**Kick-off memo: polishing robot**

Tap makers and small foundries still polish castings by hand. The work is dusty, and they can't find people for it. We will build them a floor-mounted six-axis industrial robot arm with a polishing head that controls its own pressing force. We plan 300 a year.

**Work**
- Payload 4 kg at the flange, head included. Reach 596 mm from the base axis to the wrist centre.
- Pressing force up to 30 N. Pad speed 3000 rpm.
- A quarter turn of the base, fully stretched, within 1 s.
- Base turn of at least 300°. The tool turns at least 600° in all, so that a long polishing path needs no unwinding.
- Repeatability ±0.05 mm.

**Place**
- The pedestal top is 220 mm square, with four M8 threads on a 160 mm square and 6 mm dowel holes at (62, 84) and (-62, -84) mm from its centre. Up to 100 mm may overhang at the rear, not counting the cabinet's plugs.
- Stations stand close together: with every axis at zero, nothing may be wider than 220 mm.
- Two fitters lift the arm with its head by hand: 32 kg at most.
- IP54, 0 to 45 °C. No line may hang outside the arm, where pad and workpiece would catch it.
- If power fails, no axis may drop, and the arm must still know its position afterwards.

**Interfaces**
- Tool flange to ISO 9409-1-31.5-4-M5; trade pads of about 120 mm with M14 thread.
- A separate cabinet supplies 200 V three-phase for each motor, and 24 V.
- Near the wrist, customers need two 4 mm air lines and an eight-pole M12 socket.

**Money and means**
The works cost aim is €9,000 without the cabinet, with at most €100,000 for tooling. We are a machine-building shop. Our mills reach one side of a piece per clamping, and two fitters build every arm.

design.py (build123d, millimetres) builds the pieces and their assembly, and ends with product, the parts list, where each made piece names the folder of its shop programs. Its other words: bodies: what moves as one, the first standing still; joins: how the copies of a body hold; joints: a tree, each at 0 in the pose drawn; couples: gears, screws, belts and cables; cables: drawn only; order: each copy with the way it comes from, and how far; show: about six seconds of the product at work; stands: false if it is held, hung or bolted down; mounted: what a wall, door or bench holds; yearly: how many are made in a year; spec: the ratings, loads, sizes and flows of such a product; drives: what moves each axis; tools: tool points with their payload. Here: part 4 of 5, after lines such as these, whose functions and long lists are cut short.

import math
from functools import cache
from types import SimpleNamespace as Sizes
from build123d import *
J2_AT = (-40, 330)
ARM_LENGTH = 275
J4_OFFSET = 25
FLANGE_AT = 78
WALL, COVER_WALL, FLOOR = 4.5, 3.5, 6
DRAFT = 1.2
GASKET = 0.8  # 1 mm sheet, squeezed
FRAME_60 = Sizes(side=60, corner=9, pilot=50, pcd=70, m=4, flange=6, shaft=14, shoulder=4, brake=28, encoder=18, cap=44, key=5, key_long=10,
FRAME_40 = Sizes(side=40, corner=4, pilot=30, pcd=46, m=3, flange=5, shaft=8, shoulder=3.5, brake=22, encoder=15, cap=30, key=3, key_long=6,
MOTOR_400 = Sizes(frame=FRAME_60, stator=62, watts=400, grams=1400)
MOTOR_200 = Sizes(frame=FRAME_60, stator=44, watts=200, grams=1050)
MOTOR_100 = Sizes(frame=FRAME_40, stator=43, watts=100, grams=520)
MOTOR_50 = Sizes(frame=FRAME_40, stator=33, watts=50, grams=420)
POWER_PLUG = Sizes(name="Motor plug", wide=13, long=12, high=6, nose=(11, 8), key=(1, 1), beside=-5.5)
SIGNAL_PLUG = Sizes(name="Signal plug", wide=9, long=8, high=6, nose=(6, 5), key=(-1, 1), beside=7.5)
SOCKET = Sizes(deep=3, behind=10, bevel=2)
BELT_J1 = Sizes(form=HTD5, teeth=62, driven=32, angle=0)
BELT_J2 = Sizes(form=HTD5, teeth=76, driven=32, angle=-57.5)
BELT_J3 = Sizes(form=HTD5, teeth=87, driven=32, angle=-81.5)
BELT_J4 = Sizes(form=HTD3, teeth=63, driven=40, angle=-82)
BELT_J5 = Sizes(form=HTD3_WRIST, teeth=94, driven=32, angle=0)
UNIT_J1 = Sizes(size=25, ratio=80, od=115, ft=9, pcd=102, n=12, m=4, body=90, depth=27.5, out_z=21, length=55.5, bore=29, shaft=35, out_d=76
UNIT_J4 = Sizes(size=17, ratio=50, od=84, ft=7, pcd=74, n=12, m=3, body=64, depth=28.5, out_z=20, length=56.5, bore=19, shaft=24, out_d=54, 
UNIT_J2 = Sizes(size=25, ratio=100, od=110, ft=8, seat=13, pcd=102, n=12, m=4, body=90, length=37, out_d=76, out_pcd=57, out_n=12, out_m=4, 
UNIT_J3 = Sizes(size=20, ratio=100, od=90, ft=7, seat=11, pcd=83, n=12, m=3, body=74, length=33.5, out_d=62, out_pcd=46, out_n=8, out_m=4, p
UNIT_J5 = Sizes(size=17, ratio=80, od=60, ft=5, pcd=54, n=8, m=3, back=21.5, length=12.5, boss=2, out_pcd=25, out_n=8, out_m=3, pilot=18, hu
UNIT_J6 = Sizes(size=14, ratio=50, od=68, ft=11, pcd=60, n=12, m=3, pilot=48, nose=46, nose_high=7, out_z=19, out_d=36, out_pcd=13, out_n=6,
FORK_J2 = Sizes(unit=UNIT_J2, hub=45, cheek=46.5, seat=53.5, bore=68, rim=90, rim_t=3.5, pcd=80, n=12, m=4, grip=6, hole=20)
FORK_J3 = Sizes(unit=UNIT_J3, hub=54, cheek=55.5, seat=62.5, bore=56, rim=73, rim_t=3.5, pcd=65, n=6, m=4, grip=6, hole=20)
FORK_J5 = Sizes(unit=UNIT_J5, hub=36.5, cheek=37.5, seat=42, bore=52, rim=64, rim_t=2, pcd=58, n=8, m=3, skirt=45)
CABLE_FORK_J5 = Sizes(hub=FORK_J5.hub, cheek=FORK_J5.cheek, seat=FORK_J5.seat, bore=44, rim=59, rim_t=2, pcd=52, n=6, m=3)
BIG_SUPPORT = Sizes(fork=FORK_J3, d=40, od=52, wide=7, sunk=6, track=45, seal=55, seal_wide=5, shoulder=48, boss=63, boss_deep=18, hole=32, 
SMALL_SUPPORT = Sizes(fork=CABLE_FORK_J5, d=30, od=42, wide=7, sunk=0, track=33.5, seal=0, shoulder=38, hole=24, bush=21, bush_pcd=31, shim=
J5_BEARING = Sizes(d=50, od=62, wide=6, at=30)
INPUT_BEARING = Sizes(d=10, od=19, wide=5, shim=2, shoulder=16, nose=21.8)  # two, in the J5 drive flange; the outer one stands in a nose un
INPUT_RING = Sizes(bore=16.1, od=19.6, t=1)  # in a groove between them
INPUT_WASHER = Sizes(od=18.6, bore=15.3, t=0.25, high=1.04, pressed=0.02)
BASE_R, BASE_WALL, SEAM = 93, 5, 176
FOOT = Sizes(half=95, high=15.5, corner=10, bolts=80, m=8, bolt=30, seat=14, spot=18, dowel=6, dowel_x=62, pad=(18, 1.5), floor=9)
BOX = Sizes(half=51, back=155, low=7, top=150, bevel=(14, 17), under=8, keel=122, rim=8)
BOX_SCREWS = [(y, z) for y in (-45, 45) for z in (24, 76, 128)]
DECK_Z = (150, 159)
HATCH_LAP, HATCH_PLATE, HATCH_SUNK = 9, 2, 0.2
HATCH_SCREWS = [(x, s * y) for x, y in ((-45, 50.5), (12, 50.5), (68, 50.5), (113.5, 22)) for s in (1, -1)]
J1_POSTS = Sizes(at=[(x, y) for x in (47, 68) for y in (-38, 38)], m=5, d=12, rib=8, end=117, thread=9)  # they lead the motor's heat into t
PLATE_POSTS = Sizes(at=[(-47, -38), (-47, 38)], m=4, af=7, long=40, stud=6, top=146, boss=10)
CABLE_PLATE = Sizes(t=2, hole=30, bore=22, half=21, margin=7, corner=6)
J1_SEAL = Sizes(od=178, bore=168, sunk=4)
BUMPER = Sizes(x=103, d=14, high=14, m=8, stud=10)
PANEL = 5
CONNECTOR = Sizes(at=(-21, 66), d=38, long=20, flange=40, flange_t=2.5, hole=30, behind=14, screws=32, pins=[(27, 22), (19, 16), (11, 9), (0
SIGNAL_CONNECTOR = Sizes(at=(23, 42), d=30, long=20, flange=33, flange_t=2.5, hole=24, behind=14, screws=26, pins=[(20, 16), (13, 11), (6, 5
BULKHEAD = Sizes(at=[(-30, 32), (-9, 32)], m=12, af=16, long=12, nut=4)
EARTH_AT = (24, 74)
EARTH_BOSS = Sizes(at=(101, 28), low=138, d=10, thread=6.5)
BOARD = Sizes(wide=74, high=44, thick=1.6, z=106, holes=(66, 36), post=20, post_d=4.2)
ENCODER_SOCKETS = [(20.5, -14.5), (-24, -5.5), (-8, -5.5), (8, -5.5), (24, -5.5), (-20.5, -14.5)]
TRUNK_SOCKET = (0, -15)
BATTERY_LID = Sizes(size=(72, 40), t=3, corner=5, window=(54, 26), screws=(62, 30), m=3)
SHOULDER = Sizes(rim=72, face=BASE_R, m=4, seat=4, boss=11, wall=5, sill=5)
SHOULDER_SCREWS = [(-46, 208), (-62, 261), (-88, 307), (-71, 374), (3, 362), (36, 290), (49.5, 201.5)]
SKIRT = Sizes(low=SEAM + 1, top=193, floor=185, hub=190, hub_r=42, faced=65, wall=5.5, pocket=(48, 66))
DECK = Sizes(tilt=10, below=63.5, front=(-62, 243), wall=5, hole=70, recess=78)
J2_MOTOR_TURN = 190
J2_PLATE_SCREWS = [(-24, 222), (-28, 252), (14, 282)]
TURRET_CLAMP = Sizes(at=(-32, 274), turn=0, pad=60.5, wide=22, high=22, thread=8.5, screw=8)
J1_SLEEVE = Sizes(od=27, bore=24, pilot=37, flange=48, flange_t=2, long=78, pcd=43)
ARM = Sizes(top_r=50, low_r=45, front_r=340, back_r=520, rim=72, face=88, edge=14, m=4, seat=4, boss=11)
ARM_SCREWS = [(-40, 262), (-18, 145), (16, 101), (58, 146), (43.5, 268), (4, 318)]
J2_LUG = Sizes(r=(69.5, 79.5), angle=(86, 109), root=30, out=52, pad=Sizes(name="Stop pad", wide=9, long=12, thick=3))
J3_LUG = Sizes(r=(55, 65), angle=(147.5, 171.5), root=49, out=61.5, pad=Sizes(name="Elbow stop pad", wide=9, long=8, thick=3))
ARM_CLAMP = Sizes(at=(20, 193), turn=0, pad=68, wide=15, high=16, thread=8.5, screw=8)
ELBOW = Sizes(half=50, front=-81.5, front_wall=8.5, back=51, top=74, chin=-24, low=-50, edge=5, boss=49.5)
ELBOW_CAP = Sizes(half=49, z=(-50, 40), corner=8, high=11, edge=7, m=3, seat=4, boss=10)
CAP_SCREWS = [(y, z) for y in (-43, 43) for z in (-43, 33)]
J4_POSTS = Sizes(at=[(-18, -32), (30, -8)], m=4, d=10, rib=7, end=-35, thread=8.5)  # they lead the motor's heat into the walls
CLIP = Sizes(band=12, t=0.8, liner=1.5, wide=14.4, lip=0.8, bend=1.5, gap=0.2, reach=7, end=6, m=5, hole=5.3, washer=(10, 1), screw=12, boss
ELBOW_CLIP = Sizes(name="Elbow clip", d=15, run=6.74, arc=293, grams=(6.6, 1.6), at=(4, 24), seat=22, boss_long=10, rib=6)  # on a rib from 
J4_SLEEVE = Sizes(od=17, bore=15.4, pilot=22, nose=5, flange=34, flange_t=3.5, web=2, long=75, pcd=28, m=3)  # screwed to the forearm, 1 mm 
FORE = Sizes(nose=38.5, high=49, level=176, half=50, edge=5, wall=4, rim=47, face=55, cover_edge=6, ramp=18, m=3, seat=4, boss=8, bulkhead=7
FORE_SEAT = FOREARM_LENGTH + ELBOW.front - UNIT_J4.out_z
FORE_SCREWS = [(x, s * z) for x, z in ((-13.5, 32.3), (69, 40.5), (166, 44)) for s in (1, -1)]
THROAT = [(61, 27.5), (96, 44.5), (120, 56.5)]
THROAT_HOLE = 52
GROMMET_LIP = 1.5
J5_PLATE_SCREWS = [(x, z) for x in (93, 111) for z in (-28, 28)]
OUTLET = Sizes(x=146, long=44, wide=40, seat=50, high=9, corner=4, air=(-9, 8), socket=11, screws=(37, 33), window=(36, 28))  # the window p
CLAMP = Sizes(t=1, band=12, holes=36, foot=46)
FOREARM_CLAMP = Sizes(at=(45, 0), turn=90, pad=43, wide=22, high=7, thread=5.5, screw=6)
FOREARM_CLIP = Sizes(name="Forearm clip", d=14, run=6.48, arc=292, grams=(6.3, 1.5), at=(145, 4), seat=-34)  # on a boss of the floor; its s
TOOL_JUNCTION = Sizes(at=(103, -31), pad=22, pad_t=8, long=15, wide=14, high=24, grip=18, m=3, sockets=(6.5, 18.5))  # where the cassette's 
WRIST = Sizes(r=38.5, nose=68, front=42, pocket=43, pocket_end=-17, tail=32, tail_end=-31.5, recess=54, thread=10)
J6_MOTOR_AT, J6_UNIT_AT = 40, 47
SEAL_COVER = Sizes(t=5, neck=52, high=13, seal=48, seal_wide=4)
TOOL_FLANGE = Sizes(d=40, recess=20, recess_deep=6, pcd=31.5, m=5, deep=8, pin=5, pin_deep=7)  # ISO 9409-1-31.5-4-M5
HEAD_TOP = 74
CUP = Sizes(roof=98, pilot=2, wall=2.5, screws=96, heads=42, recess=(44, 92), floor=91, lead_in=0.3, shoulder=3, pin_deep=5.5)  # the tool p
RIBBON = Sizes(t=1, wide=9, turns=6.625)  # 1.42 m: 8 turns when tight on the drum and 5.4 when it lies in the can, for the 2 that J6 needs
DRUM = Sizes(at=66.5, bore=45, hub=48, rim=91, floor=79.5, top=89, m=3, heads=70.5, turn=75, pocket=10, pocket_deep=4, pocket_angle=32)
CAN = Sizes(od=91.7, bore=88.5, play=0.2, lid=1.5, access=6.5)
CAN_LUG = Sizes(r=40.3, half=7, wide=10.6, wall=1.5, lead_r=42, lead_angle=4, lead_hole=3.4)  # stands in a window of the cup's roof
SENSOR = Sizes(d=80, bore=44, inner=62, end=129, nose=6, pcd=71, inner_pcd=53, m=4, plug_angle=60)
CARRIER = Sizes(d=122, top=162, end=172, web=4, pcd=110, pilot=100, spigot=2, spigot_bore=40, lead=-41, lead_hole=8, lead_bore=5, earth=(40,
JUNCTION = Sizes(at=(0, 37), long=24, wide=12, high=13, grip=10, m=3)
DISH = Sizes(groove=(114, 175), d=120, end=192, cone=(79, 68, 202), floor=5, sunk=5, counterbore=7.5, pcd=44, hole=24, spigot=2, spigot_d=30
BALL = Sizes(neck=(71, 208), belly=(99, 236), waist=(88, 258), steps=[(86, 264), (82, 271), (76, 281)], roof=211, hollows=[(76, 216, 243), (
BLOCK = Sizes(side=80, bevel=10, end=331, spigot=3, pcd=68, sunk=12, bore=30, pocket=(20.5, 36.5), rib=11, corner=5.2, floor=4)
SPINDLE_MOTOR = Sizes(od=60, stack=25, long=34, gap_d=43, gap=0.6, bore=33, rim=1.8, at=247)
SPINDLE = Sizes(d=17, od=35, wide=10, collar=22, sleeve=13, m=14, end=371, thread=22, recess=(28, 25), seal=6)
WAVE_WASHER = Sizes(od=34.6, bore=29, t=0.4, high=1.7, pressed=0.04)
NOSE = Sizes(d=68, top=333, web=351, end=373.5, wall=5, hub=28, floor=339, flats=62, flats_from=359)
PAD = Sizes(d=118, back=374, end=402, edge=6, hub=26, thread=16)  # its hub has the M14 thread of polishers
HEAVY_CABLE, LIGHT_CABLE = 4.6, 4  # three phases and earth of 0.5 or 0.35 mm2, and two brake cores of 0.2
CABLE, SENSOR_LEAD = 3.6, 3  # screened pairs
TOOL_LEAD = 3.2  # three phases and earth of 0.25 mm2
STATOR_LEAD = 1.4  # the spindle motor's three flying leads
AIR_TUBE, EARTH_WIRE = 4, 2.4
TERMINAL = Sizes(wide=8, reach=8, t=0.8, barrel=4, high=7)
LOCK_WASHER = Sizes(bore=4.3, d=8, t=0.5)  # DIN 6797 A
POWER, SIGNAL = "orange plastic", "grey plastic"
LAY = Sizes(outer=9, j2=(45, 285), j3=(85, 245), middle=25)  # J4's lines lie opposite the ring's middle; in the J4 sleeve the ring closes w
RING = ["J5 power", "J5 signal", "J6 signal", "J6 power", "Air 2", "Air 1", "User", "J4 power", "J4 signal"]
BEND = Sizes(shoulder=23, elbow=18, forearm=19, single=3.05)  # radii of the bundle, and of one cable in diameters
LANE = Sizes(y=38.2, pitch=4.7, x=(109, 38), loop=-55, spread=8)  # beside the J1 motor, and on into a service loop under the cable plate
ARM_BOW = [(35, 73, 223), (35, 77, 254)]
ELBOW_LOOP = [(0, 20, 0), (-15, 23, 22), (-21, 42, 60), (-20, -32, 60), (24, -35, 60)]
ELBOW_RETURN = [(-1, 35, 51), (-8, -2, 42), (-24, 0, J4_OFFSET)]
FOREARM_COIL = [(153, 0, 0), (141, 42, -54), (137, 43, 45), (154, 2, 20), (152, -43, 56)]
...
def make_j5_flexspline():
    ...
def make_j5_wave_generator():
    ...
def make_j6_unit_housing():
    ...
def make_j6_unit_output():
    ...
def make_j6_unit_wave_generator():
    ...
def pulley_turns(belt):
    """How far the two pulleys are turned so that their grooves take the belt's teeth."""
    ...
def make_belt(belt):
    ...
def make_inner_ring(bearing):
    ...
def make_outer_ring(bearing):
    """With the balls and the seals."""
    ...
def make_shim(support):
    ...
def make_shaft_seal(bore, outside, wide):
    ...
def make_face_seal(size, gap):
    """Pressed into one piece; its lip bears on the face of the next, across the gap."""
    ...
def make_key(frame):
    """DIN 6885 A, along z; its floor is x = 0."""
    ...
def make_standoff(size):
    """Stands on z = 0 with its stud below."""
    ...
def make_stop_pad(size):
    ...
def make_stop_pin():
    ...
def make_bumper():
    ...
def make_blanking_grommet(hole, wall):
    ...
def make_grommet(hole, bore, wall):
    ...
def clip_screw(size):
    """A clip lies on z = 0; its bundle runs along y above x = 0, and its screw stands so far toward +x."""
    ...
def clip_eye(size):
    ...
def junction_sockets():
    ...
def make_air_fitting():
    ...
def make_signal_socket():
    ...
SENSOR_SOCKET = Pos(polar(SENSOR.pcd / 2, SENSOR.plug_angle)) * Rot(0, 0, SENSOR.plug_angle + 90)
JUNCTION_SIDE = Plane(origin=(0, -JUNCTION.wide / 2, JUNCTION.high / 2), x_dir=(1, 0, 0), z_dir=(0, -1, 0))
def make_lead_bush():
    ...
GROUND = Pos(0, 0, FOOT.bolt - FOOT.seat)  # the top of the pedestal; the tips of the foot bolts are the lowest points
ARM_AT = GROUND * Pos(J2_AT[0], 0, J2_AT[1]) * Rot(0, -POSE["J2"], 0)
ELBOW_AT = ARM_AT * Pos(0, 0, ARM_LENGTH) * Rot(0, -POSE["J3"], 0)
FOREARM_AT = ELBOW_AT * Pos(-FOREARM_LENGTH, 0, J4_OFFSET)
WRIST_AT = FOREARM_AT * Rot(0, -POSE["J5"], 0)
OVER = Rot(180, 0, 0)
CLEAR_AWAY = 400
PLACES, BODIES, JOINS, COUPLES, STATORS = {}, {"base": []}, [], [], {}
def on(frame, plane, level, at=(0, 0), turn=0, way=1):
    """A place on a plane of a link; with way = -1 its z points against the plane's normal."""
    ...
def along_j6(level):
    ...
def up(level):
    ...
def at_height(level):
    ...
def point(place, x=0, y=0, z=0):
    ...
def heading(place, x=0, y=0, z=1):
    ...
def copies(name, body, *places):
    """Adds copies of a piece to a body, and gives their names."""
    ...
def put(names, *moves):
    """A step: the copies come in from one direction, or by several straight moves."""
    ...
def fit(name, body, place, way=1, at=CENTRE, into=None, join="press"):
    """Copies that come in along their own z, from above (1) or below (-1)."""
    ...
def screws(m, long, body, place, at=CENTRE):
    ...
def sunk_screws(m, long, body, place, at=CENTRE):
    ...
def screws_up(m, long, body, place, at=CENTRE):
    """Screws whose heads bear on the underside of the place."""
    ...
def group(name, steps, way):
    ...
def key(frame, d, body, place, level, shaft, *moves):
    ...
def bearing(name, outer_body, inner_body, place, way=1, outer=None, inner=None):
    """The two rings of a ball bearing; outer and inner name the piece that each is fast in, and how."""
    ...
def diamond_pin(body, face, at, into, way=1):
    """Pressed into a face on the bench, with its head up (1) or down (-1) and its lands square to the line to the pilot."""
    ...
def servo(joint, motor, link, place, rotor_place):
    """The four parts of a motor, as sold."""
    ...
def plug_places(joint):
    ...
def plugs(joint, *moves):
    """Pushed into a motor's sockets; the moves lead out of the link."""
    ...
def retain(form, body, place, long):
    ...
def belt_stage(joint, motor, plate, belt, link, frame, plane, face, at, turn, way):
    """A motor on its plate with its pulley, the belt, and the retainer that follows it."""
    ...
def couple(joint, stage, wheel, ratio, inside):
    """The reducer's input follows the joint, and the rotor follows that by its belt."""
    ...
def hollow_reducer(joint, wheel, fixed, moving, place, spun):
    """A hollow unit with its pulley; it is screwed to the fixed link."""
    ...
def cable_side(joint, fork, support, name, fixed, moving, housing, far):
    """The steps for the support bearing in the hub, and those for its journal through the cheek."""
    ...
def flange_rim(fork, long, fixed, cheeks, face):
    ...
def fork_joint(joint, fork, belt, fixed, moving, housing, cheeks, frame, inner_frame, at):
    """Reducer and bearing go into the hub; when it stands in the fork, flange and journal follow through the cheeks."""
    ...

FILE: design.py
def wrist_joint():
    """The circular spline and both bearings go into the wrist; flexspline, wave generator, shaft and pulley are built on the drive flange."""
    fork, unit, form, body, housing = FORK_J5, UNIT_J5, UNIT_J5.form, "J5 input", "Wrist housing-1"
    middle, inner = on(FOREARM_AT, SIDE, 0), on(WRIST_AT, SIDE, 0)
    face, spun, far = middle * up(fork.hub), on(FOREARM_AT, SIDE, fork.hub, turn=BELT_J5.angle + pulley_turns(BELT_J5)[0]), on(FOREARM_AT, SIDE, -fork.hub, way=-1)
    flange, shaft = copies("J5 drive flange", "forearm", middle), copies("J5 input shaft", body, spun)
    far_hub, far_cheek = cable_side("J5", fork, SMALL_SUPPORT, "Wrist", "forearm", "wrist", housing, far)
    hub = [fit("J5 grease lid", "wrist", inner * up(J5_LEDGE)), fit("J5 circular spline", "wrist", inner * up(fork.hub)),
           screws(unit.m, 12, "wrist", inner * up(unit.back + unit.ft), J5_SPLINE_SCREWS),
           bearing("J5 bearing", "wrist", "forearm", middle * up(J5_BEARING.at), 1, (housing, "press"), (flange[0], "glue")), *far_hub]
    first, second = (middle * up(level) for level in INPUT_BEARINGS_AT)
    # The snap ring holds the inner bearing on its shoulder; the outer bearing slides, and the wave washer on the ring preloads the pair
    ring = fit("Input snap ring", "forearm", middle * up(INPUT_RING_AT), into=flange[0], join="snap")
    wheel = fit("Small reducer pulley", body, spun, into=shaft[0])
    drive = [put(flange), bearing("Input bearing", "forearm", body, first, 1, (flange[0], "glue")), ring, fit("Input shim", body, middle * up(INPUT_RING_AT)),
             fit("Input wave washer", "forearm", middle * up(INPUT_RING_AT + INPUT_RING.t - INPUT_WASHER.pressed)), bearing("Input bearing", "forearm", body, second),
             *group("J5 pulley", [put(shaft), wheel], heading(face)), fit("Input shim", body, first * up(-INPUT_BEARING.shim), -1),
             key(form.frame, form.shank, body, spun, shank_key_at(form), shaft[0], heading(face) * -CLEAR_AWAY), fit("J5 flexspline", "forearm", face, -1),
             screws_up(unit.out_m, 8, "forearm", middle * up(J5_CUP_FLOOR - unit.boss), circle_of(unit.out_pcd, unit.out_n)), fit("J5 wave generator", body, spun, -1)]
    closing = [*group("J5 input", drive, heading(face)), *flange_rim(fork, 6, "forearm", "Forearm-1", face), *far_cheek]
    closing.append(fit("J5 stop pin", "forearm", far * up(fork.seat - fork.hub + CABLE_FORK_J5.rim_t), at=JOURNAL_STOP_AT, into="Forearm-1"))
    lid = retain(form, body, spun * up(unit.shoulder + pulley_long(form)), form.bolt)
    return Sizes(hub=hub, closing=closing, retainer=lid, wheel=wheel["put"][0], inside=["J5 wave generator-1", "J5 circular spline-1"])


def stop_pads(lug, body, housing, frame):
    """On both ends of a lug, which lean by the draft."""
    steps, level = [], lug.out - lug.pad.long / 2 - 0.2
    for angle, way in zip(lug.angle, (-1, 1)):
        place = on(frame, SIDE, lug.root, turn=angle) * Pos(sum(lug.r) / 2, 0) * Rot(way * (DRAFT - 90), 0, 0) * Pos(0, -way * (level - lug.root))
        steps.append(fit(lug.pad.name, body, place, into=housing, join="glue"))
    return steps


def seal(name, body, place, way=1, at=CENTRE):
    """A gasket, in the middle of the gap that starts at the place."""
    return fit(f"{name} gasket", body, place * up(GASKET / 2 - 0.5), way, at)


def earth_point(body, place, *moves):
    """The toothed washer lies under the terminal, on a spot that is masked from the paint."""
    tag = put(copies("Earth terminal", body, place * up(LOCK_WASHER.t)), heading(place) * 2 * TERMINAL.high, *moves)
    return [fit("Lock washer", body, place), tag, screws(4, 6, body, place * up(TERMINAL.t + LOCK_WASHER.t))]


def side_covers(name, cover, at, long, body, frame):
    """The gasket, the cover and its screws, on the belt side and on the cable side."""
    steps = []
    for side, kind in ((1, "belt"), (-1, "cable")):
        steps.append(fit(f"{name} gasket", body, on(frame, SIDE, side * (cover.rim - GASKET / 2) - 0.5), side))
        steps.append(put(copies(f"{name} {kind} cover", body, frame * Pos(0, -side * cover.rim)), heading(frame, 0, -side, 0)))
        steps.append((screws if side > 0 else screws_up)(cover.m, long, body, on(frame, SIDE, side * (cover.rim + cover.seat)), at))
    return steps


def harness_clamp(name, clamp, body, frame):
    place = on(frame, SIDE, -clamp.pad, clamp.at, clamp.turn, -1)
    return [fit(name, body, place), screws(4, clamp.screw, body, place * up(CLAMP.t), pair((0, 0), CLAMP.holes))]


def harness_clip(clip, body, place, *moves):
    head = place * Pos(clip_screw(clip), 0, 2 * CLIP.t + CLIP.gap)
    parts = copies(f"{clip.name} band", body, place) + copies(f"{clip.name} liner", body, place)
    washer = put(copies("Clip washer", body, head), heading(head, 1.5, 0, 0), heading(head) * CLEAR_AWAY)  # slid under the loop's overhang
    return [put(parts, *moves), washer, screws(CLIP.m, CLIP.screw, body, head * up(CLIP.washer[1]))]


ELBOW_CLIP_AT = on(ELBOW_AT, END, ELBOW_CLIP.seat, ELBOW_CLIP.at, -90) * Pos(-clip_screw(ELBOW_CLIP), 0)
FOREARM_CLIP_AT = on(FOREARM_AT, PLAN, FOREARM_CLIP.seat, FOREARM_CLIP.at) * Pos(-clip_screw(FOREARM_CLIP), 0)
TOOL_JUNCTION_AT = on(FOREARM_AT, SIDE, -TOOL_JUNCTION.pad, TOOL_JUNCTION.at, way=-1)
TOOL_PLUGS_AT = [TOOL_JUNCTION_AT * plane.location for plane in junction_sockets()]
PANEL_AT = on(GROUND, END, BOX.back + GASKET)
BOARD_AT = on(PANEL_AT, PLAN, PANEL - BOARD.post, (0, BOARD.z), 180, -1)
EARTH_TAG_AT = on(PANEL_AT, PLAN, 0, EARTH_AT, 180, -1)
BASE_TAG_AT = on(GROUND, PLAN, EARTH_BOSS.low, EARTH_BOSS.at, 90, -1)
HEAD_TAG_AT = along_j6(CARRIER_WEB) * Pos(CARRIER.earth)
OUTLET_AT = FOREARM_AT * Pos(OUTLET.x, 0, OUTLET.seat + GASKET)
JUNCTION_AT = along_j6(CARRIER_WEB) * Pos(JUNCTION.at)
SENSOR_PLUG_AT = along_j6(SENSOR.end - SENSOR.nose) * SENSOR_SOCKET
SPINDLE_PLUG_AT = JUNCTION_AT * JUNCTION_SIDE.location


def base_steps():
    steps = [put(copies("Base", "base", GROUND)), *earth_point("base", BASE_TAG_AT, (CLEAR_AWAY, 0, 0))]
    deck, face = at_height(DECK_Z[1]), J1_POSTS.end - J1_PLATE.t
    steps += hollow_reducer("J1", J1_PULLEY, "base", "turret", deck, deck * Rot(0, 0, pulley_turns(BELT_J1)[0]))
    stage = belt_stage("J1", MOTOR_400, J1_PLATE, BELT_J1, "base", GROUND, PLAN, face, J1_MOTOR_AT, 0, 1)
    steps += group("J1 motor", stage.motor + stage.belt + stage.retainer, (0, 0, -1))
    couple("J1", stage, "J1 hollow pulley-1", -UNIT_J1.ratio, ["J1 wave generator-1", "J1 flexspline-1"])
    steps += [screws_up(J1_POSTS.m, 12, "base", at_height(face), J1_POSTS.at), plugs("J1")]
    under = at_height(PLATE_POSTS.top - PLATE_POSTS.long - CABLE_PLATE.t)
    steps.append(put(copies("Standoff M4x40", "base", *[GROUND * Pos(*at, PLATE_POSTS.top) * OVER for at in PLATE_POSTS.at]), (0, 0, -1)))
    plate = [put(copies("Base cable plate", "base", under)), fit("Base grommet", "base", under, into="Base cable plate-1", join="snap")]
    steps += [*group("cable plate", plate, (0, 0, -1)), screws_up(PLATE_POSTS.m, 8, "base", under, PLATE_POSTS.at)]
    steps += [fit("J1 seal", "base", at_height(SEAM - J1_SEAL.sunk), into="Base-1"), fit("J1 bumper", "base", GROUND * Pos(BUMPER.x, 0, SEAM))]
    return steps


def turret_steps():
    turret = [put(copies("Turret", "turret", GROUND)), diamond_pin("turret", at_height(J1_OUTPUT), output_dowel(UNIT_J1), "Turret-1", -1)]
    return [
        *group("turret", turret, heading(GROUND)),
        screws(UNIT_J1.out_m, 16, "turret", at_height(SKIRT.hub), circle_of(UNIT_J1.out_pcd, UNIT_J1.out_n)),
        fit("J1 cable sleeve", "turret", at_height(SKIRT.hub)),
        screws(3, 8, "turret", at_height(SKIRT.hub + J1_SLEEVE.flange_t), J1_SLEEVE_SCREWS),
        fit("Deck grommet", "turret", on(GROUND, DECK_PLANE, -GROMMET_LIP, way=-1), -1, into="Turret-1", join="snap")]


def upper_arm_steps():
    arm = [put(copies("Upper arm", "arm", ARM_AT))]
    joint = fork_joint("J2", FORK_J2, BELT_J2, "turret", "arm", "Upper arm-1", "Turret-1", GROUND, ARM_AT, J2_AT)
    steps = group("upper arm", arm + joint.hub + stop_pads(J2_LUG, "arm", "Upper arm-1", ARM_AT), heading(ARM_AT)) + joint.closing
    stage = belt_stage("J2", MOTOR_400, J2_PLATE, BELT_J2, "turret", GROUND, SIDE, FORK_J2.seat, J2_MOTOR_AT, J2_MOTOR_TURN, 1)
    couple("J2", stage, joint.wheel, -UNIT_J2.ratio, joint.inside)
    steps += group("J2 motor", stage.motor, (0, -1, 0)) + stage.belt + stage.retainer + joint.retainer
    return steps + [screws(4, 10, "turret", on(GROUND, SIDE, FORK_J2.seat + J2_PLATE.t), J2_PLATE_SCREWS), plugs("J2", (0, CLEAR_AWAY, 0))]


def elbow_steps():
    elbow = [put(copies("Elbow housing", "elbow", ELBOW_AT))]
    front, wall = on(ELBOW_AT, END, ELBOW.front, J4_AT, way=-1), on(ELBOW_AT, END, ELBOW.front + ELBOW.front_wall)
    elbow += hollow_reducer("J4", J4_PULLEY, "elbow", "forearm", front, on(ELBOW_AT, END, ELBOW.front, J4_AT, BELT_J4.angle + pulley_turns(BELT_J4)[0], -1))
    face = J4_POSTS.end + J4_PLATE.t
    stage = belt_stage("J4", MOTOR_100, J4_PLATE, BELT_J4, "elbow", ELBOW_AT, END, face, J4_MOTOR_AT, 90, -1)
    couple("J4", stage, "J4 hollow pulley-1", -UNIT_J4.ratio, ["J4 wave generator-1", "J4 flexspline-1"])
    elbow += [*group("J4 motor", [*stage.motor, *stage.retainer, plugs("J4")], heading(wall)), *stage.belt]
    elbow.append(screws(J4_POSTS.m, 12, "elbow", on(ELBOW_AT, END, face), J4_POSTS.at))
    joint = fork_joint("J3", FORK_J3, BELT_J3, "arm", "elbow", "Elbow housing-1", "Upper arm-1", ARM_AT, ELBOW_AT, J3_AT)
    steps = group("elbow", elbow + joint.hub + stop_pads(J3_LUG, "elbow", "Elbow housing-1", ELBOW_AT), heading(ARM_AT, -0.6, 0, 0.8)) + joint.closing
    stage = belt_stage("J3", MOTOR_200, J3_PLATE, BELT_J3, "arm", ARM_AT, SIDE, FORK_J3.seat, J3_MOTOR_AT, BELT_J3.angle, 1)
    couple("J3", stage, joint.wheel, -UNIT_J3.ratio, joint.inside)
    steps += group("J3 motor", stage.motor, (0, -1, 0)) + stage.belt + stage.retainer + joint.retainer
    steps.append(screws(4, 10, "arm", on(ARM_AT, SIDE, FORK_J3.seat + J3_PLATE.t), J3_PLATE_SCREWS))
    return steps + [plugs("J3", (0, 30, 0), heading(ARM_AT, 0, 14, 7), heading(ARM_AT, 0, 10, 20), (0, CLEAR_AWAY, 0))]


def forearm_steps():
    wall = on(FOREARM_AT, END, FORE_SEAT - FORE.bulkhead, way=-1)
    sleeve = [put(copies("Forearm", "forearm", FOREARM_AT)), diamond_pin("forearm", on(FOREARM_AT, END, FORE_SEAT), FOREARM_DOWEL, "Forearm-1"),
              fit("J4 cable sleeve", "forearm", on(FOREARM_AT, END, SLEEVE_SHOULDER)),
              screws_up(J4_SLEEVE.m, 5, "forearm", on(FOREARM_AT, END, FORE_SEAT - FORE.bulkhead), J4_SLEEVE_SCREWS)]
    return [
        *group("forearm", sleeve, heading(wall)),
        screws(UNIT_J4.out_m, 12, "forearm", wall, circle_of(UNIT_J4.out_pcd, UNIT_J4.out_n)),
        fit("Throat grommet", "forearm", on(FOREARM_AT, END, THROAT[0][0]), -1, into="Forearm-1", join="snap")]


def wrist_steps():
    motor, unit, cover = along_j6(J6_MOTOR_AT), along_j6(J6_UNIT_AT), along_j6(SEAL_COVER_AT)
    drive = servo("J6", MOTOR_50, "wrist", motor, motor)
    drive += [fit("J6 motor adapter", "wrist", motor), screws_up(FRAME_40.m, 10, "wrist", motor * up(-FRAME_40.flange), motor_screws(FRAME_40))]
    drive.append(fit("J6 wave generator", "J6 rotor", unit, into=STATORS["J6"].rotor, join="glue"))
    drive.append(put(copies("J6 reducer housing", "wrist", unit) + copies("J6 flexspline", "flange", unit), heading(unit)))
    drive += [fit("J6 seal cover", "wrist", cover), screws(UNIT_J6.m, 20, "wrist", cover * up(SEAL_COVER.t), J6_SHORT_SCREWS)]
    drive += [fit("J6 seal", "wrist", cover * up(SEAL_AT), into="J6 seal cover-1"), fit("Lead bush", "wrist", cover * up(SEAL_COVER.t), at=LEADS_AT, into="J6 seal cover-1")]
    COUPLES.append({"follows": "J6 rotor", "drive": "J6", "ratio": -UNIT_J6.ratio, "between": ["J6 wave generator-1", "J6 flexspline-1"], "unit": True})
    wrist = [put(copies("Wrist housing", "wrist", WRIST_AT)), diamond_pin("wrist", along_j6(WRIST.front), J6_DOWEL_AT, "Wrist housing-1")]
    wrist += [*group("J6 drive", drive, heading(unit)), screws(UNIT_J6.m, 30, "wrist", cover * up(SEAL_COVER.t), J6_LONG_SCREWS), plugs("J6")]
    flange = [put(copies("Tool flange", "flange", along_j6(J6_OUTPUT))), fit("Dowel 5x12", "flange", along_j6(FLANGE_AT - TOOL_FLANGE.pin_deep), at=TOOL_PIN, into="Tool flange-1")]
    wrist += [*group("tool flange", flange, heading(unit)), screws(UNIT_J6.out_m, 10, "flange", along_j6(J6_OUTPUT + FLANGE_GRIP), circle_of(UNIT_J6.out_pcd, UNIT_J6.out_n))]
    joint = wrist_joint()
    steps = group("wrist", wrist + joint.hub, heading(FOREARM_AT, -1, 0, 0)) + joint.closing
    stage = belt_stage("J5", MOTOR_100, J5_PLATE, BELT_J5, "forearm", FOREARM_AT, SIDE, J5_MOTOR_FACE, J5_MOTOR_AT, 0, 1)
    couple("J5", stage, joint.wheel, UNIT_J5.ratio + 1, joint.inside)
    steps += group("J5 motor", [*stage.motor, plugs("J5")], (0, -1, 0)) + stage.belt + stage.retainer + joint.retainer
    return steps + [screws(3, 10, "forearm", on(FOREARM_AT, SIDE, J5_MOTOR_FACE + J5_PLATE.t), J5_PLATE_SCREWS)]


def cassette_steps():
    """The ribbon is wound on the drum and shut in by the can on the bench. J6's zero is set first; then the leads are threaded through the wrist."""
    drum = [put(copies("Cable drum", "wrist", along_j6(0))), fit("Drum seal", "wrist", along_j6(HEAD_TOP), -1, into="Cable drum-1")]
    return [*group("drum", drum, heading(along_j6(0))), fit("Cable can", "flange", along_j6(0)), screws(DRUM.m, 12, "wrist", along_j6(DRUM.heads), DRUM_SCREWS)]


def harness_steps():
    """When the harness is threaded: its grips, the tool's junction, and the outlet."""
    steps = harness_clamp("Turret cable clamp", TURRET_CLAMP, "turret", GROUND) + harness_clamp("Arm cable clamp", ARM_CLAMP, "arm", ARM_AT)
    steps += harness_clip(ELBOW_CLIP, "elbow", ELBOW_CLIP_AT, *(heading(ELBOW_AT, *move) for move in ((1, -17.5, 0), (0, 0, -19.5), (CLEAR_AWAY, 0, 0))))
    steps += harness_clip(FOREARM_CLIP, "forearm", FOREARM_CLIP_AT, heading(FOREARM_AT), (0, CLEAR_AWAY, 0))
    junction = [put(copies("Tool junction", "forearm", TOOL_JUNCTION_AT))]
    junction += [fit(plug.name, "forearm", place, into="Tool junction-1") for plug, place in zip(PLUGS, TOOL_PLUGS_AT)]
    steps += [*group("junction", junction, (0, 1, 0)), screws(TOOL_JUNCTION.m, 25, "forearm", TOOL_JUNCTION_AT * up(TOOL_JUNCTION.grip))]
    steps += harness_clamp("Forearm cable clamp", FOREARM_CLAMP, "forearm", FOREARM_AT)
    socket = copies("Signal socket", "forearm", OUTLET_AT * Pos(OUTLET.socket, 0, OUTLET.high))
    outlet = [put(copies("Outlet block", "forearm", OUTLET_AT)), put(socket, heading(OUTLET_AT)),
              fit("Air fitting", "forearm", OUTLET_AT * up(OUTLET.high), at=AIR_PORTS), fit("Air fitting", "forearm", OUTLET_AT * OVER, at=AIR_PORTS)]
    steps += [seal("Outlet", "forearm", OUTLET_AT * up(-GASKET)), *group("outlet", outlet, heading(OUTLET_AT))]
    return steps + [screws(3, 14, "forearm", OUTLET_AT * up(OUTLET.high), corners(*OUTLET.screws))]


def closing_steps():
    outside, inside = PANEL_AT * up(PANEL), PANEL_AT * OVER
    panel = [put(copies("Connector plate", "base", PANEL_AT))]
    posts = copies("Board standoff", "base", *[outside * Pos(at) * OVER for at in BOARD_POSTS])
    JOINS.extend([post, "Connector plate-1", "press"] for post in posts)  # self-clinching
    panel.append(put(posts, (1, 0, 0)))
    for gasket_, name, size in (("Connector", "Connector", CONNECTOR), ("Signal", "Signal connector", SIGNAL_CONNECTOR)):
        panel += [seal(gasket_, "base", outside, at=[size.at]), fit(name, "base", outside * up(GASKET), at=[size.at])]
    panel.append(screws(3, 8, "base", outside * up(GASKET + CONNECTOR.flange_t), CONNECTOR_SCREWS))
    panel += [fit("Bulkhead union", "base", outside, at=BULKHEAD.at), fit("Bulkhead nut", "base", inside, at=[(y, -z) for y, z in BULKHEAD.at])]
    panel += earth_point("base", EARTH_TAG_AT)
    panel += [fit("Battery board", "base", BOARD_AT), screws(3, 6, "base", BOARD_AT * up(BOARD.thick), corners(*BOARD.holes))]
    steps = [seal("Panel", "base", PANEL_AT * up(-GASKET)), *group("panel", panel, (1, 0, 0)), screws(4, 12, "base", outside, BOX_SCREWS)]
    steps += [seal("Battery", "base", outside), fit("Battery lid", "base", outside * up(GASKET)), screws(BATTERY_LID.m, 8, "base", outside * up(GASKET + BATTERY_LID.t), LID_SCREWS)]
    steps += [seal("Bottom", "base", at_height(HATCH_SEAT - GASKET), -1), fit("Bottom plate", "base", at_height(HATCH_SUNK), -1)]
    steps.append(sunk_screws(3, 8, "base", at_height(HATCH_SUNK) * OVER, HATCH_SCREWS))
    steps += side_covers("Shoulder", SHOULDER, SHOULDER_SCREWS, 12, "turret", GROUND) + side_covers("Arm", ARM, ARM_SCREWS, 12, "arm", ARM_AT)
    steps += side_covers("Forearm", FORE, FORE_SCREWS, 10, "forearm", FOREARM_AT)
    back = on(ELBOW_AT, END, ELBOW.back + GASKET)
    steps += [seal("Cap", "elbow", back * up(-GASKET)), put(copies("Elbow cap", "elbow", back * SIDE.location.inverse()), heading(back))]
    return steps + [screws(ELBOW_CAP.m, 10, "elbow", back * up(ELBOW_CAP.seat), CAP_SCREWS)]

def head_steps():
    way = heading(along_j6(0))
    cup = [put(copies("Sensor cup", "flange", along_j6(HEAD_TOP))), fit("Head seal", "flange", along_j6(SEAL_FLOOR), into="Sensor cup-1")]
    steps = group("cup", cup, way)
    steps.append(screws(TOOL_FLANGE.m, 25, "flange", along_j6(CUP.screws), TOOL_SCREWS))
    sensor = [put(copies("Force sensor", "flange", along_j6(CUP.roof))), diamond_pin("flange", along_j6(CUP.roof), SENSOR_DOWEL, "Force sensor-1", -1)]
    sensor.append(diamond_pin("flange", along_j6(SENSOR.end), SENSOR_INNER_DOWEL, "Force sensor-1"))
    steps += [*group("sensor", sensor, way), screws(SENSOR.m, 30, "flange", along_j6(SENSOR.end - SENSOR.nose), SENSOR_SCREWS), fit(SIGNAL_PLUG.name, "flange", SENSOR_PLUG_AT, into="Force sensor-1")]
    # The cassette's power lead is drawn through the grommet as the carrier goes on, and is then wired on the carrier's open underside
    carrier = [fit("Sensor carrier", "flange", along_j6(SENSOR.end)), fit("Lead grommet", "flange", along_j6(CARRIER.top), at=[(CARRIER.lead, 0)], into="Sensor carrier-1", join="snap")]
    carrier += [fit("Terminal block", "flange", JUNCTION_AT), screws(JUNCTION.m, 14, "flange", JUNCTION_AT * up(JUNCTION.grip)), *earth_point("flange", HEAD_TAG_AT)]
    steps += [*group("carrier", carrier, way), screws(SENSOR.m, 45, "flange", along_j6(CARRIER_WEB), SENSOR_INNER_SCREWS)]
    plug = copies(POWER_PLUG.name, "flange", SPINDLE_PLUG_AT)
    JOINS.append([plug[0], "Terminal block-1", "press"])
    steps.append(put(plug, heading(SPINDLE_PLUG_AT) * (SOCKET.deep + 1), way * CLEAR_AWAY))
    ball = [put(copies("Spindle motor housing", "flange", along_j6(BALL_TOP))), fit("Spindle stator", "flange", along_j6(SPINDLE_MOTOR.at), into="Spindle motor housing-1", join="glue")]
    ball += [fit("Head dish", "flange", along_j6(CARRIER.end), -1), screws_up(4, 12, "flange", along_j6(BALL_TOP - DISH.floor), DISH_SCREWS)]
    steps += [*group("spindle motor", ball, way), screws(4, 25, "flange", along_j6(DISH.end - DISH.sunk), CARRIER_SCREWS)]
    # The pad turns clockwise as seen from the wrist, so its drag tightens pad and nut
    # The front bearing takes the polishing thrust; the rear one slides in its seat, and the wave washer preloads the pair
    tight = ("Pad spindle-1", "press")
    shaft = [put(copies("Pad spindle", "spindle", along_j6(ROTOR_AT))), fit("Spindle rotor", "spindle", along_j6(ROTOR_AT), -1, into="Pad spindle-1", join="glue")]
    shaft.append(bearing("Spindle bearing", "flange", "spindle", along_j6(REAR_BEARING), inner=tight))
    shaft += [fit("Spindle sleeve", "spindle", along_j6(FRONT_BEARING - k * SPINDLE.sleeve)) for k in (2, 1)]
    block = [put(copies("Bearing block", "flange", along_j6(BALL_END))), fit("Wave washer", "flange", along_j6(REAR_BEARING + SPINDLE.wide - WAVE_WASHER.pressed), -1), *group("shaft", shaft, -way)]
    block += [bearing("Spindle bearing", "flange", "spindle", along_j6(FRONT_BEARING), 1, ("Bearing block-1", "glue"), tight), fit("Spindle sleeve", "spindle", along_j6(NOSE_SEAT - SPINDLE.sleeve))]
    block += [fit("Spindle seal", "flange", along_j6(BLOCK.end - SPINDLE.seal), into="Bearing block-1"), key(FRAME_60, SPINDLE.m, "spindle", along_j6(0), SPINDLE_KEY_AT, "Pad spindle-1")]
    steps += [*group("spindle", block, way), screws(4, 45, "flange", along_j6(BLOCK.end - BLOCK.sunk), BLOCK_SCREWS)]
    return steps + [fit("Spindle nose", "spindle", along_j6(NOSE.top)), fit("Spindle nut", "spindle", along_j6(NOSE.web)), fit("Polishing pad", "spindle", along_j6(PAD.back))]


ORDER = base_steps() + [screws(FOOT.m, FOOT.bolt, "base", at_height(FOOT.seat), FOOT_BOLTS)] + turret_steps() + upper_arm_steps() + elbow_steps()
ORDER += forearm_steps() + wrist_steps() + cassette_steps() + harness_steps() + closing_steps() + head_steps()


# ---------------------------------------------------------------- Harness
# It is threaded before the covers close, and its contacts are put into their plugs afterwards
# Its ties, its sleeving and the foam under the clamps are not drawn, and cables that lie against each other may overlap
# It is gripped on both sides of each joint, with the joint at mid travel: by the base's grommet, the three clamps and the two clips.
# J3 twists and bends the 340 mm between the arm's clamp and the elbow's clip, and J4 the 470 mm from there to the forearm's clip.
# The cassette's two leads stand still in their holes through the wrist's nose, and end in the terminals of the tool junction.
# The belts of J1 and J4 ring the harness, so it is unplugged and drawn back to change them; the others come off behind their covers.
FRAMES = {"base": GROUND, "turret": GROUND, "arm": ARM_AT, "elbow": ELBOW_AT, "forearm": FOREARM_AT, "wrist": WRIST_AT, "flange": along_j6(0)}


def corner(body, x, y, z):
    return body, point(FRAMES[body], x, y, z)


def way_in(body, points):
    return [corner(body, *p) for p in points]


def bent(way, radius):
    """Stations (body, point, direction) along straight runs with round bends."""
    runs = [(b[1] - a[1]).normalized() for a, b in zip(way, way[1:])]
    stations = [(*way[0], runs[0])]
    for (body, p), before, after in zip(way[1:], runs, runs[1:]):
        half = math.radians(before.get_angle(after)) / 2
        if half < 0.01:
            stations.append((body, p, before))
            continue
        reach, middle = radius * math.tan(half), p + (after - before).normalized() * radius * (1 / math.cos(half) - 1)
        stations += [(body, p - before * reach, before), (body, middle, (before + after).normalized()), (body, p + after * reach, after)]
    return [*stations, (*way[-1], runs[-1])]


def strand(legs, places, across=(1, 0, 0)):
    """One cable of a bundle: its place in each leg's lay is carried along without twist."""
    stations, before, across = [], legs[0][0][2], Vector(across)
    for leg, (a, b) in zip(legs, places):
        for body, p, way in leg:
            across -= (before + way) * (across.dot(way) / (1 + before.dot(way)))
            stations.append((body, p + across * a + way.cross(across) * b, way))
            before = way
    return stations


def lay(name, d):
    """A line's place in each leg that it runs through."""
    joint, _, kind = name.partition(" ")
    if joint == "J2":
        return [polar(LAY.outer, LAY.j2[kind == "signal"])]
    if joint == "J3":
        return [polar(LAY.outer, LAY.j3[kind == "signal"])] * 2
    if joint == "Tool":
        return [polar(TOOL_LEAD / 2, 180 * (kind == "signal"))] * 5
    wide, close = (polar((clip.d - d) / 2, LAY.middle + (RING.index(name) - 3) * 360 / count) for clip, count in ((ELBOW_CLIP, 9), (FOREARM_CLIP, 7)))
    return [wide] * 3 if joint == "J4" else [wide] * 4 + [close]


def under_clamp(clamp):
    return clamp.pad + (clamp.high - CLAMP.t) / 2


def in_clip(body, clip, place, *along):
    return [(body, point(place, 0, y, clip_eye(clip))) for y in along]


def trunk_legs():
    """The bundle's way from joint to joint; each leg ends where some cables leave or the ring closes."""
    shoulder, cheek, (x, z), edge = under_clamp(TURRET_CLAMP), under_clamp(ARM_CLAMP), ARM_CLAMP.at, CLIP.band / 2
    j1 = bent([corner("base", 0, 0, 103), corner("turret", 0, 0, 170)], BEND.shoulder)
    turret = way_in("turret", [(0, 0, 194), (-25, 10, 217), (-24, shoulder, 224), (J2_AT[0], shoulder, J2_AT[1])])
    j2 = bent([j1[-1][:2], *turret, *way_in("arm", [(0, 8, 0), (7, 8, 40)])], BEND.shoulder)
    arm = way_in("arm", [(14, 8, 80), (x, cheek, z - 28), (x, cheek, z + 14), *ARM_BOW, (0, cheek, ARM_LENGTH)])
    entry, held, behind = in_clip("elbow", ELBOW_CLIP, ELBOW_CLIP_AT, CLIP_RUNS.elbow[0], edge, CLIP_RUNS.elbow[1])
    j3 = bent([j2[-1][:2], *arm, *way_in("elbow", ELBOW_LOOP), entry, held], BEND.elbow)
    back = bent([held, behind, *way_in("elbow", [*ELBOW_RETURN, (J4_POSTS.end - 15, 0, J4_OFFSET)])], BEND.elbow)
    coil = bent([back[-1][:2], *way_in("forearm", FOREARM_COIL), *in_clip("forearm", FOREARM_CLIP, FOREARM_CLIP_AT, CLIP_RUNS.forearm, edge)], BEND.forearm)
    return j1, j2[1:], j3[1:], back[1:], coil[1:]


def cable(stations, d=CABLE, finish="black rubber"):
    return {"d": d, "finish": finish, "through": [[body, tuple(p), tuple(way)] for body, p, way in stations]}


def lead(way, d, finish):
    return cable(bent(way, BEND.single * d), d, finish)


def into(body, place, level, straight):
    """The last two corners of a cable that ends on a place, so far along its z."""
    return [(body, point(place, z=level + reach)) for reach in (straight, 0)]


def to_plug(joint, k, straight=12):
    """The same for a motor's power (0) or encoder (1) cable."""
    return into(STATORS[joint].link, plug_places(joint)[k], PLUGS[k].high, straight)


def from_panel(start, reach=30):
    """The first two corners of a cable that leaves the connector plate or the board."""
    return [("base", start), ("base", Vector(PANEL_AT.position.X - reach, start.Y, start.Z))]


def pin(size, k):
    return point(PANEL_AT, *(polar(size.hole / 3, 45 * k, size.at) if k else size.at), PANEL + GASKET - size.behind)


def to_wrist(end, lane, held, bow):
    """From beside the J5 encoder through the forearm's clamp, then in a bow of slack to the bush of J5."""
    low, high = under_clamp(FOREARM_CLAMP), FORE.face - COVER_WALL - 2.2
    above = (FOREARM_AT.inverse() * Pos(end)).position
    return way_in("forearm", [(76, low, lane), (56, low, held), (34, low, held), *((x, high, z) for x, z in bow), (above.X, high, above.Z)])


def cassette_leads():
    """From the tool junction's terminals through the wrist into the drum's pocket; and the ribbon, from there to the can's lug."""
    cables = []
    for k, (d, finish) in enumerate(((TOOL_LEAD, POWER), (SENSOR_LEAD, SIGNAL))):
        slant = WRIST_AT * LEAD_PLANES[k].location
        start = [("forearm", point(TOOL_JUNCTION_AT, -TOOL_JUNCTION.long / 2 - reach, 0, TOOL_JUNCTION.sockets[k])) for reach in (0, 8)]
        nose = [("wrist", point(slant, z=-38.5)), ("wrist", slant.position), ("wrist", point(along_j6(DRUM.floor - DRUM.pocket_deep / 2), *LEADS_AT[k]))]
        cables.append(lead([*start, *to_wrist(nose[0][1], *WRIST_WAYS[2 + k]), *nose], d, finish))
    count, level, (inner, outer) = round(8 * RIBBON.turns), (DRUM.floor + CAN_ROOF) / 2, (DRUM.hub / 2 + RIBBON.t, CAN.bore / 2 - RIBBON.t)
    coil = [("wrist" if k < count / 2 else "flange", point(along_j6(level), *polar(inner + (outer - inner) * k / count, -45 * k)), heading(along_j6(0), *polar(1, -45 * k - 90), 0))
            for k in range(count + 1)]
    ends = (("wrist", DRUM.floor - DRUM.pocket_deep / 2, DRUM_POCKET_R, 12), ("flange", LUG_TOP - 2 * CAN_LUG.wall, CAN_LUG.lead_r, LUG_ANGLE - CAN_LUG.half))
    first, final = ((body, point(along_j6(z), *polar(r, angle)), heading(along_j6(0))) for body, z, r, angle in ends)
    return [*cables, cable([first, *coil, final], RIBBON.t, "white plastic")]


def head_leads():
    """From the can's lug to the sensor and to the terminal block, and from there to the earth screw and, with a service loop, to the spindle."""
    (power, signal), roof = CAN_LEADS, LUG_TOP - CAN_LUG.wall
    ends = [[("flange", point(JUNCTION_AT, side * x, 0, JUNCTION.grip + 0.5)) for x in (JUNCTION.long / 2, JUNCTION.long / 2 + 9)] for side in (-1, 1)]
    feed = [corner("flange", *power, z) for z in (roof, SENSOR.end)] + [corner("flange", CARRIER.lead, 0, z) for z in (CARRIER.top - 10, CARRIER_WEB + JUNCTION.grip + 0.5)]
    sensor = way_in("flange", [(*signal, roof), (*signal, SENSOR.end + 14), (*polar(CAN_LUG.lead_r, 95), SENSOR.end + 14)]) + into("flange", SENSOR_PLUG_AT, SIGNAL_PLUG.high, 14)
    earth = [("flange", point(HEAD_TAG_AT, 0, TERMINAL.reach, z)) for z in (16, 3.5)]
    loop = [(0, 8, 172.5), (26, -6, 177), (10, -34, 180), (-22, -22, 183), (-4, 2, 185), (-4, 2, BALL.roof + 6), (-25.5, 0, SPINDLE_MOTOR.at - 16), (-25.5, 0, SPINDLE_MOTOR.at - 4.5)]
    spindle = bent([("flange", point(SPINDLE_PLUG_AT, z=POWER_PLUG.high)), *way_in("flange", loop)], BEND.single * TOOL_LEAD)
    phases = [cable(strand([spindle], [at], (0, 1, 0)), STATOR_LEAD, POWER) for at in circle_of(1.2 * STATOR_LEAD, 3)]
    return [lead(feed + ends[0][::-1], TOOL_LEAD, POWER), lead(sensor, SENSOR_LEAD, SIGNAL), lead(ends[1] + earth, EARTH_WIRE, "green plastic"), *phases]


def line_end(name, straight):
    """The last corners of a line."""
    joint, _, kind = name.partition(" ")
    k = int(kind in ("signal", "2"))
    if joint == "J6":
        end, (lane, *_) = to_plug(joint, k)[1], WRIST_WAYS[k]
        return [corner("forearm", J5_MOTOR_AT[0] + straight, under_clamp(FOREARM_CLAMP), lane), *to_wrist(end[1], *WRIST_WAYS[k]), end]
    if joint == "Tool":
        return into("forearm", TOOL_PLUGS_AT[k], PLUGS[k].high, straight)
    if joint == "Air":
        return into("forearm", OUTLET_AT * Pos(AIR_PORTS[k]) * OVER, 9, straight)
    if joint == "User":
        return into("forearm", OUTLET_AT * Pos(OUTLET.socket, 0) * OVER, 3, straight)
    if joint == "Earth":
        return into("base", BASE_TAG_AT * Pos(0, TERMINAL.reach), 3.5, straight)
    return to_plug(joint, k, straight)


def line_tail(name):
    """How far a line runs straight on from the bundle, and its corners from there."""
    if name.startswith("J2"):
        return 24, [corner("turret", -45, 10, 204), *line_end(name, 27)]
    if name.startswith("J3"):
        return 16, line_end(name, 22)
    first, points, straight = TAILS[name]
    return first, way_in("elbow" if name.startswith("J4") else "forearm", points) + line_end(name, straight)


def harness():
    legs, socket = trunk_legs(), [point(BOARD_AT, *at, BOARD.thick) for at in ENCODER_SOCKETS]

    def looped(name, start, d, finish):
        first, points, straight = PANEL_LOOPS[name]
        return lead([*from_panel(start, first), *way_in("base", points), *line_end(name, straight)], d, finish)

    def run(name, start, side, column, z, d, finish):
        """From the panel along a lane beside the J1 motor, round the service loop, through the trunk, and on to its end."""
        trunk, y = strand(legs, lay(name, d)), side * LANE.y + LANE.pitch * column
        (body, end, way), rise, back, (straight, tail) = trunk[-1], trunk[0][1], LANE.loop - LANE.pitch * side * column, line_tail(name)
        loop = [*((x, y, z) for x in LANE.x), (back, y + side * LANE.spread, z), (back, rise.Y, z), (rise.X, rise.Y, z)]
        feed = [*from_panel(start, 34), *way_in("base", loop), trunk[0][:2]]
        return cable(bent(feed, BEND.single * d) + trunk[1:] + bent([(body, end), (body, end + way * straight), *tail], BEND.single * d)[1:], d, finish)

    cables = [looped("J1 power", pin(CONNECTOR, 0), HEAVY_CABLE, POWER), looped("J1 signal", socket[0], CABLE, SIGNAL)]
    for n in range(1, 6):
        d = HEAVY_CABLE if STATORS[f"J{n + 1}"].motor.frame is FRAME_60 else LIGHT_CABLE
        cables.append(run(f"J{n + 1} power", pin(CONNECTOR, n), -1, n % 3 - 1, 62 + LANE.pitch * (n // 3), d, POWER))
        cables.append(run(f"J{n + 1} signal", socket[n], 1, n % 3 - 1, 78 + LANE.pitch * (n // 3), CABLE, SIGNAL))
    cables += [run(f"Air {k + 1}", point(PANEL_AT, *at, -6), -1, 2 * k - 1, 46, AIR_TUBE, "blue plastic") for k, at in enumerate(BULKHEAD.at)]
    cables.append(run("User", pin(SIGNAL_CONNECTOR, 1), 1, 0, 50, CABLE, SIGNAL))
    cables.append(run("Tool power", pin(CONNECTOR, 6), -1, 0, 56, TOOL_LEAD, POWER))
    cables.append(run("Tool signal", pin(SIGNAL_CONNECTOR, 7), 1, 1, 50, SENSOR_LEAD, SIGNAL))
    cables.append(lead([*from_panel(pin(SIGNAL_CONNECTOR, 0)), *from_panel(point(BOARD_AT, *TRUNK_SOCKET, BOARD.thick))[::-1]], CABLE, SIGNAL))
    on_panel = point(EARTH_TAG_AT, 0, TERMINAL.reach, 3.5)
    cables += [lead(from_panel(pin(CONNECTOR, 7)) + from_panel(on_panel)[::-1], EARTH_WIRE, "green plastic"), looped("Earth", on_panel, EARTH_WIRE, "green plastic")]
    return cables + cassette_leads() + head_leads()


if __name__ == "__main__":
    assembly = Compound(children=[
        PLACES["Base"][0] * make_base(),  # Base-1
        PLACES["J1 reducer housing"][0] * make_hollow_unit_housing(UNIT_J1),  # J1 reducer housing-1
        PLACES["J1 flexspline"][0] * make_hollow_unit_output(UNIT_J1),  # J1 flexspline-1
        PLACES["J1 wave generator"][0] * make_hollow_unit_input(UNIT_J1),  # J1 wave generator-1
        PLACES["J1 hollow pulley"][0] * make_j1_hollow_pulley(),  # J1 hollow pulley-1
        PLACES["Base cable plate"][0] * make_base_cable_plate(),  # Base cable plate-1
        PLACES["Base grommet"][0] * make_grommet(CABLE_PLATE.hole, CABLE_PLATE.bore, CABLE_PLATE.t),  # Base grommet-1
        *[place * make_motor_stator(MOTOR_400) for place in PLACES["400 W stator"]],  # 400 W stator
        *[place * make_motor_brake(MOTOR_400) for place in PLACES["400 W brake"]],  # 400 W brake
        *[place * make_motor_encoder(MOTOR_400) for place in PLACES["400 W encoder"]],  # 400 W encoder
        *[place * make_motor_rotor(MOTOR_400) for place in PLACES["400 W rotor"]],  # 400 W rotor
        *[place * make_key(FRAME_60) for place in PLACES["Key 5x5x10"]],  # Key 5x5x10
        PLACES["J1 motor plate"][0] * make_j1_motor_plate(),  # J1 motor plate-1
        *[place * make_large_motor_pulley() for place in PLACES["Large motor pulley"]],  # Large motor pulley
        PLACES["J1 belt"][0] * make_belt(BELT_J1),  # J1 belt-1
        *[place * make_large_retainer() for place in PLACES["Large retainer"]],  # Large retainer
        *[place * make_plug(POWER_PLUG) for place in PLACES["Motor plug"]],  # Motor plug
        *[place * make_plug(SIGNAL_PLUG) for place in PLACES["Signal plug"]],  # Signal plug
        PLACES["J1 seal"][0] * make_face_seal(J1_SEAL, SKIRT.low - SEAM),  # J1 seal-1
        PLACES["J1 bumper"][0] * make_bumper(),  # J1 bumper-1
        PLACES["Turret"][0] * make_turret(),  # Turret-1
        PLACES["J1 cable sleeve"][0] * make_j1_cable_sleeve(),  # J1 cable sleeve-1
        PLACES["Deck grommet"][0] * make_blanking_grommet(DECK.hole, DECK.wall - GROMMET_LIP),  # Deck grommet-1
        PLACES["Upper arm"][0] * make_upper_arm(),  # Upper arm-1
        PLACES["J2 flexspline"][0] * make_flat_unit_flexspline(UNIT_J2),  # J2 flexspline-1
        PLACES["J2 circular spline"][0] * make_flat_unit_circular_spline(UNIT_J2),  # J2 circular spline-1
        PLACES["J2 wave generator"][0] * make_flat_unit_wave_generator(UNIT_J2),  # J2 wave generator-1
        *[place * make_outer_ring(BIG_SUPPORT) for place in PLACES["Support bearing outer ring"]],  # Support bearing outer ring
        *[place * make_inner_ring(BIG_SUPPORT) for place in PLACES["Support bearing inner ring"]],  # Support bearing inner ring
        *[place * make_shaft_seal(BIG_SUPPORT.track, BIG_SUPPORT.seal, BIG_SUPPORT.seal_wide) for place in PLACES["Support seal"]],  # Support seal
        PLACES["J2 drive flange"][0] * make_j2_drive_flange(),  # J2 drive flange-1
        *[place * make_shim(BIG_SUPPORT) for place in PLACES["Support shim"]],  # Support shim
        *[place * make_support_journal() for place in PLACES["Support journal"]],  # Support journal
        *[place * make_cable_bush() for place in PLACES["Cable bush"]],  # Cable bush
        *[place * make_large_reducer_pulley() for place in PLACES["Large reducer pulley"]],  # Large reducer pulley
        *[place * make_stop_pad(J2_LUG.pad) for place in PLACES["Stop pad"]],  # Stop pad
        *[place * make_stop_pad(J3_LUG.pad) for place in PLACES["Elbow stop pad"]],  # Elbow stop pad
        PLACES["J2 motor plate"][0] * make_j2_motor_plate(),  # J2 motor plate-1
        PLACES["J2 belt"][0] * make_belt(BELT_J2),  # J2 belt-1
        PLACES["Elbow housing"][0] * make_elbow_housing(),  # Elbow housing-1
        PLACES["J4 reducer housing"][0] * make_hollow_unit_housing(UNIT_J4),  # J4 reducer housing-1
        PLACES["J4 flexspline"][0] * make_hollow_unit_output(UNIT_J4),  # J4 flexspline-1
        PLACES["J4 wave generator"][0] * make_hollow_unit_input(UNIT_J4),  # J4 wave generator-1
        PLACES["J4 hollow pulley"][0] * make_j4_hollow_pulley(),  # J4 hollow pulley-1
        *[place * make_motor_stator(MOTOR_100) for place in PLACES["100 W stator"]],  # 100 W stator
        *[place * make_motor_brake(MOTOR_100) for place in PLACES["100 W brake"]],  # 100 W brake
        *[place * make_motor_encoder(MOTOR_100) for place in PLACES["100 W encoder"]],  # 100 W encoder
        *[place * make_motor_rotor(MOTOR_100) for place in PLACES["100 W rotor"]],  # 100 W rotor
        *[place * make_key(FRAME_40) for place in PLACES["Key 3x3x6"]],  # Key 3x3x6
        PLACES["J4 motor plate"][0] * make_j4_motor_plate(),  # J4 motor plate-1
        PLACES["Small motor pulley"][0] * make_small_motor_pulley(),  # Small motor pulley-1
        PLACES["J4 belt"][0] * make_belt(BELT_J4),  # J4 belt-1
        PLACES["Small retainer"][0] * make_small_retainer(),  # Small retainer-1
        *[place * make_standoff(PLATE_POSTS) for place in PLACES["Standoff M4x40"]],  # Standoff M4x40
        PLACES["J3 flexspline"][0] * make_flat_unit_flexspline(UNIT_J3),  # J3 flexspline-1
        PLACES["J3 circular spline"][0] * make_flat_unit_circular_spline(UNIT_J3),  # J3 circular spline-1
        PLACES["J3 wave generator"][0] * make_flat_unit_wave_generator(UNIT_J3),  # J3 wave generator-1
        PLACES["J3 drive flange"][0] * make_j3_drive_flange(),  # J3 drive flange-1
        PLACES["200 W stator"][0] * make_motor_stator(MOTOR_200),  # 200 W stator-1
        PLACES["200 W brake"][0] * make_motor_brake(MOTOR_200),  # 200 W brake-1
        PLACES["200 W encoder"][0] * make_motor_encoder(MOTOR_200),  # 200 W encoder-1
        PLACES["200 W rotor"][0] * make_motor_rotor(MOTOR_200),  # 200 W rotor-1
        PLACES["J3 motor plate"][0] * make_j3_motor_plate(),  # J3 motor plate-1
        PLACES["J3 belt"][0] * make_belt(BELT_J3),  # J3 belt-1
        PLACES["Signal socket"][0] * make_signal_socket(),  # Signal socket-1
        PLACES["Outlet block"][0] * make_outlet_block(),  # Outlet block-1
        *[place * make_air_fitting() for place in PLACES["Air fitting"]],  # Air fitting
        PLACES["J4 cable sleeve"][0] * make_j4_cable_sleeve(),  # J4 cable sleeve-1
        PLACES["Forearm"][0] * make_forearm(),  # Forearm-1
        PLACES["Throat grommet"][0] * make_blanking_grommet(THROAT_HOLE, FORE.wall),  # Throat grommet-1
        PLACES["Outlet gasket"][0] * make_outlet_gasket(),  # Outlet gasket-1
        PLACES["50 W stator"][0] * make_motor_stator(MOTOR_50),  # 50 W stator-1
        PLACES["50 W brake"][0] * make_motor_brake(MOTOR_50),  # 50 W brake-1
        PLACES["50 W encoder"][0] * make_motor_encoder(MOTOR_50),  # 50 W encoder-1
        PLACES["50 W rotor"][0] * make_motor_rotor(MOTOR_50),  # 50 W rotor-1
        PLACES["J6 motor adapter"][0] * make_j6_motor_adapter(),  # J6 motor adapter-1
        PLACES["J6 wave generator"][0] * make_j6_unit_wave_generator(),  # J6 wave generator-1
        PLACES["J6 reducer housing"][0] * make_j6_unit_housing(),  # J6 reducer housing-1
        PLACES["J6 flexspline"][0] * make_j6_unit_output(),  # J6 flexspline-1
        PLACES["J6 seal cover"][0] * make_j6_seal_cover(),  # J6 seal cover-1
        PLACES["J6 seal"][0] * make_shaft_seal(TOOL_FLANGE.d, SEAL_COVER.seal, SEAL_COVER.seal_wide),  # J6 seal-1
        *[place * make_lead_bush() for place in PLACES["Lead bush"]],  # Lead bush
        PLACES["Wrist housing"][0] * make_wrist_housing(),  # Wrist housing-1
        PLACES["Tool flange"][0] * make_tool_flange(),  # Tool flange-1
        PLACES["J5 flexspline"][0] * make_j5_flexspline(),  # J5 flexspline-1
        PLACES["J5 circular spline"][0] * make_j5_circular_spline(),  # J5 circular spline-1

        PLACES["J5 wave generator"][0] * make_j5_wave_generator(),  # J5 wave generator-1
        PLACES["J5 grease lid"][0] * make_j5_grease_lid(),  # J5 grease lid-1
        PLACES["J5 bearing outer ring"][0] * make_outer_ring(J5_BEARING),  # J5 bearing outer ring-1
        PLACES["J5 bearing inner ring"][0] * make_inner_ring(J5_BEARING),  # J5 bearing inner ring-1
        *[place * make_outer_ring(INPUT_BEARING) for place in PLACES["Input bearing outer ring"]],  # Input bearing outer ring
        *[place * make_inner_ring(INPUT_BEARING) for place in PLACES["Input bearing inner ring"]],  # Input bearing inner ring
        *[place * make_shim(INPUT_BEARING) for place in PLACES["Input shim"]],  # Input shim
        PLACES["J5 stop pin"][0] * make_stop_pin(),  # J5 stop pin-1
        PLACES["Wrist bearing outer ring"][0] * make_outer_ring(SMALL_SUPPORT),  # Wrist bearing outer ring-1
        PLACES["Wrist bearing inner ring"][0] * make_inner_ring(SMALL_SUPPORT),  # Wrist bearing inner ring-1
        PLACES["J5 drive flange"][0] * make_j5_drive_flange(),  # J5 drive flange-1
        PLACES["Wrist shim"][0] * make_shim(SMALL_SUPPORT),  # Wrist shim-1
        PLACES["Wrist journal"][0] * make_wrist_journal(),  # Wrist journal-1
        PLACES["Wrist cable bush"][0] * make_wrist_cable_bush(),  # Wrist cable bush-1
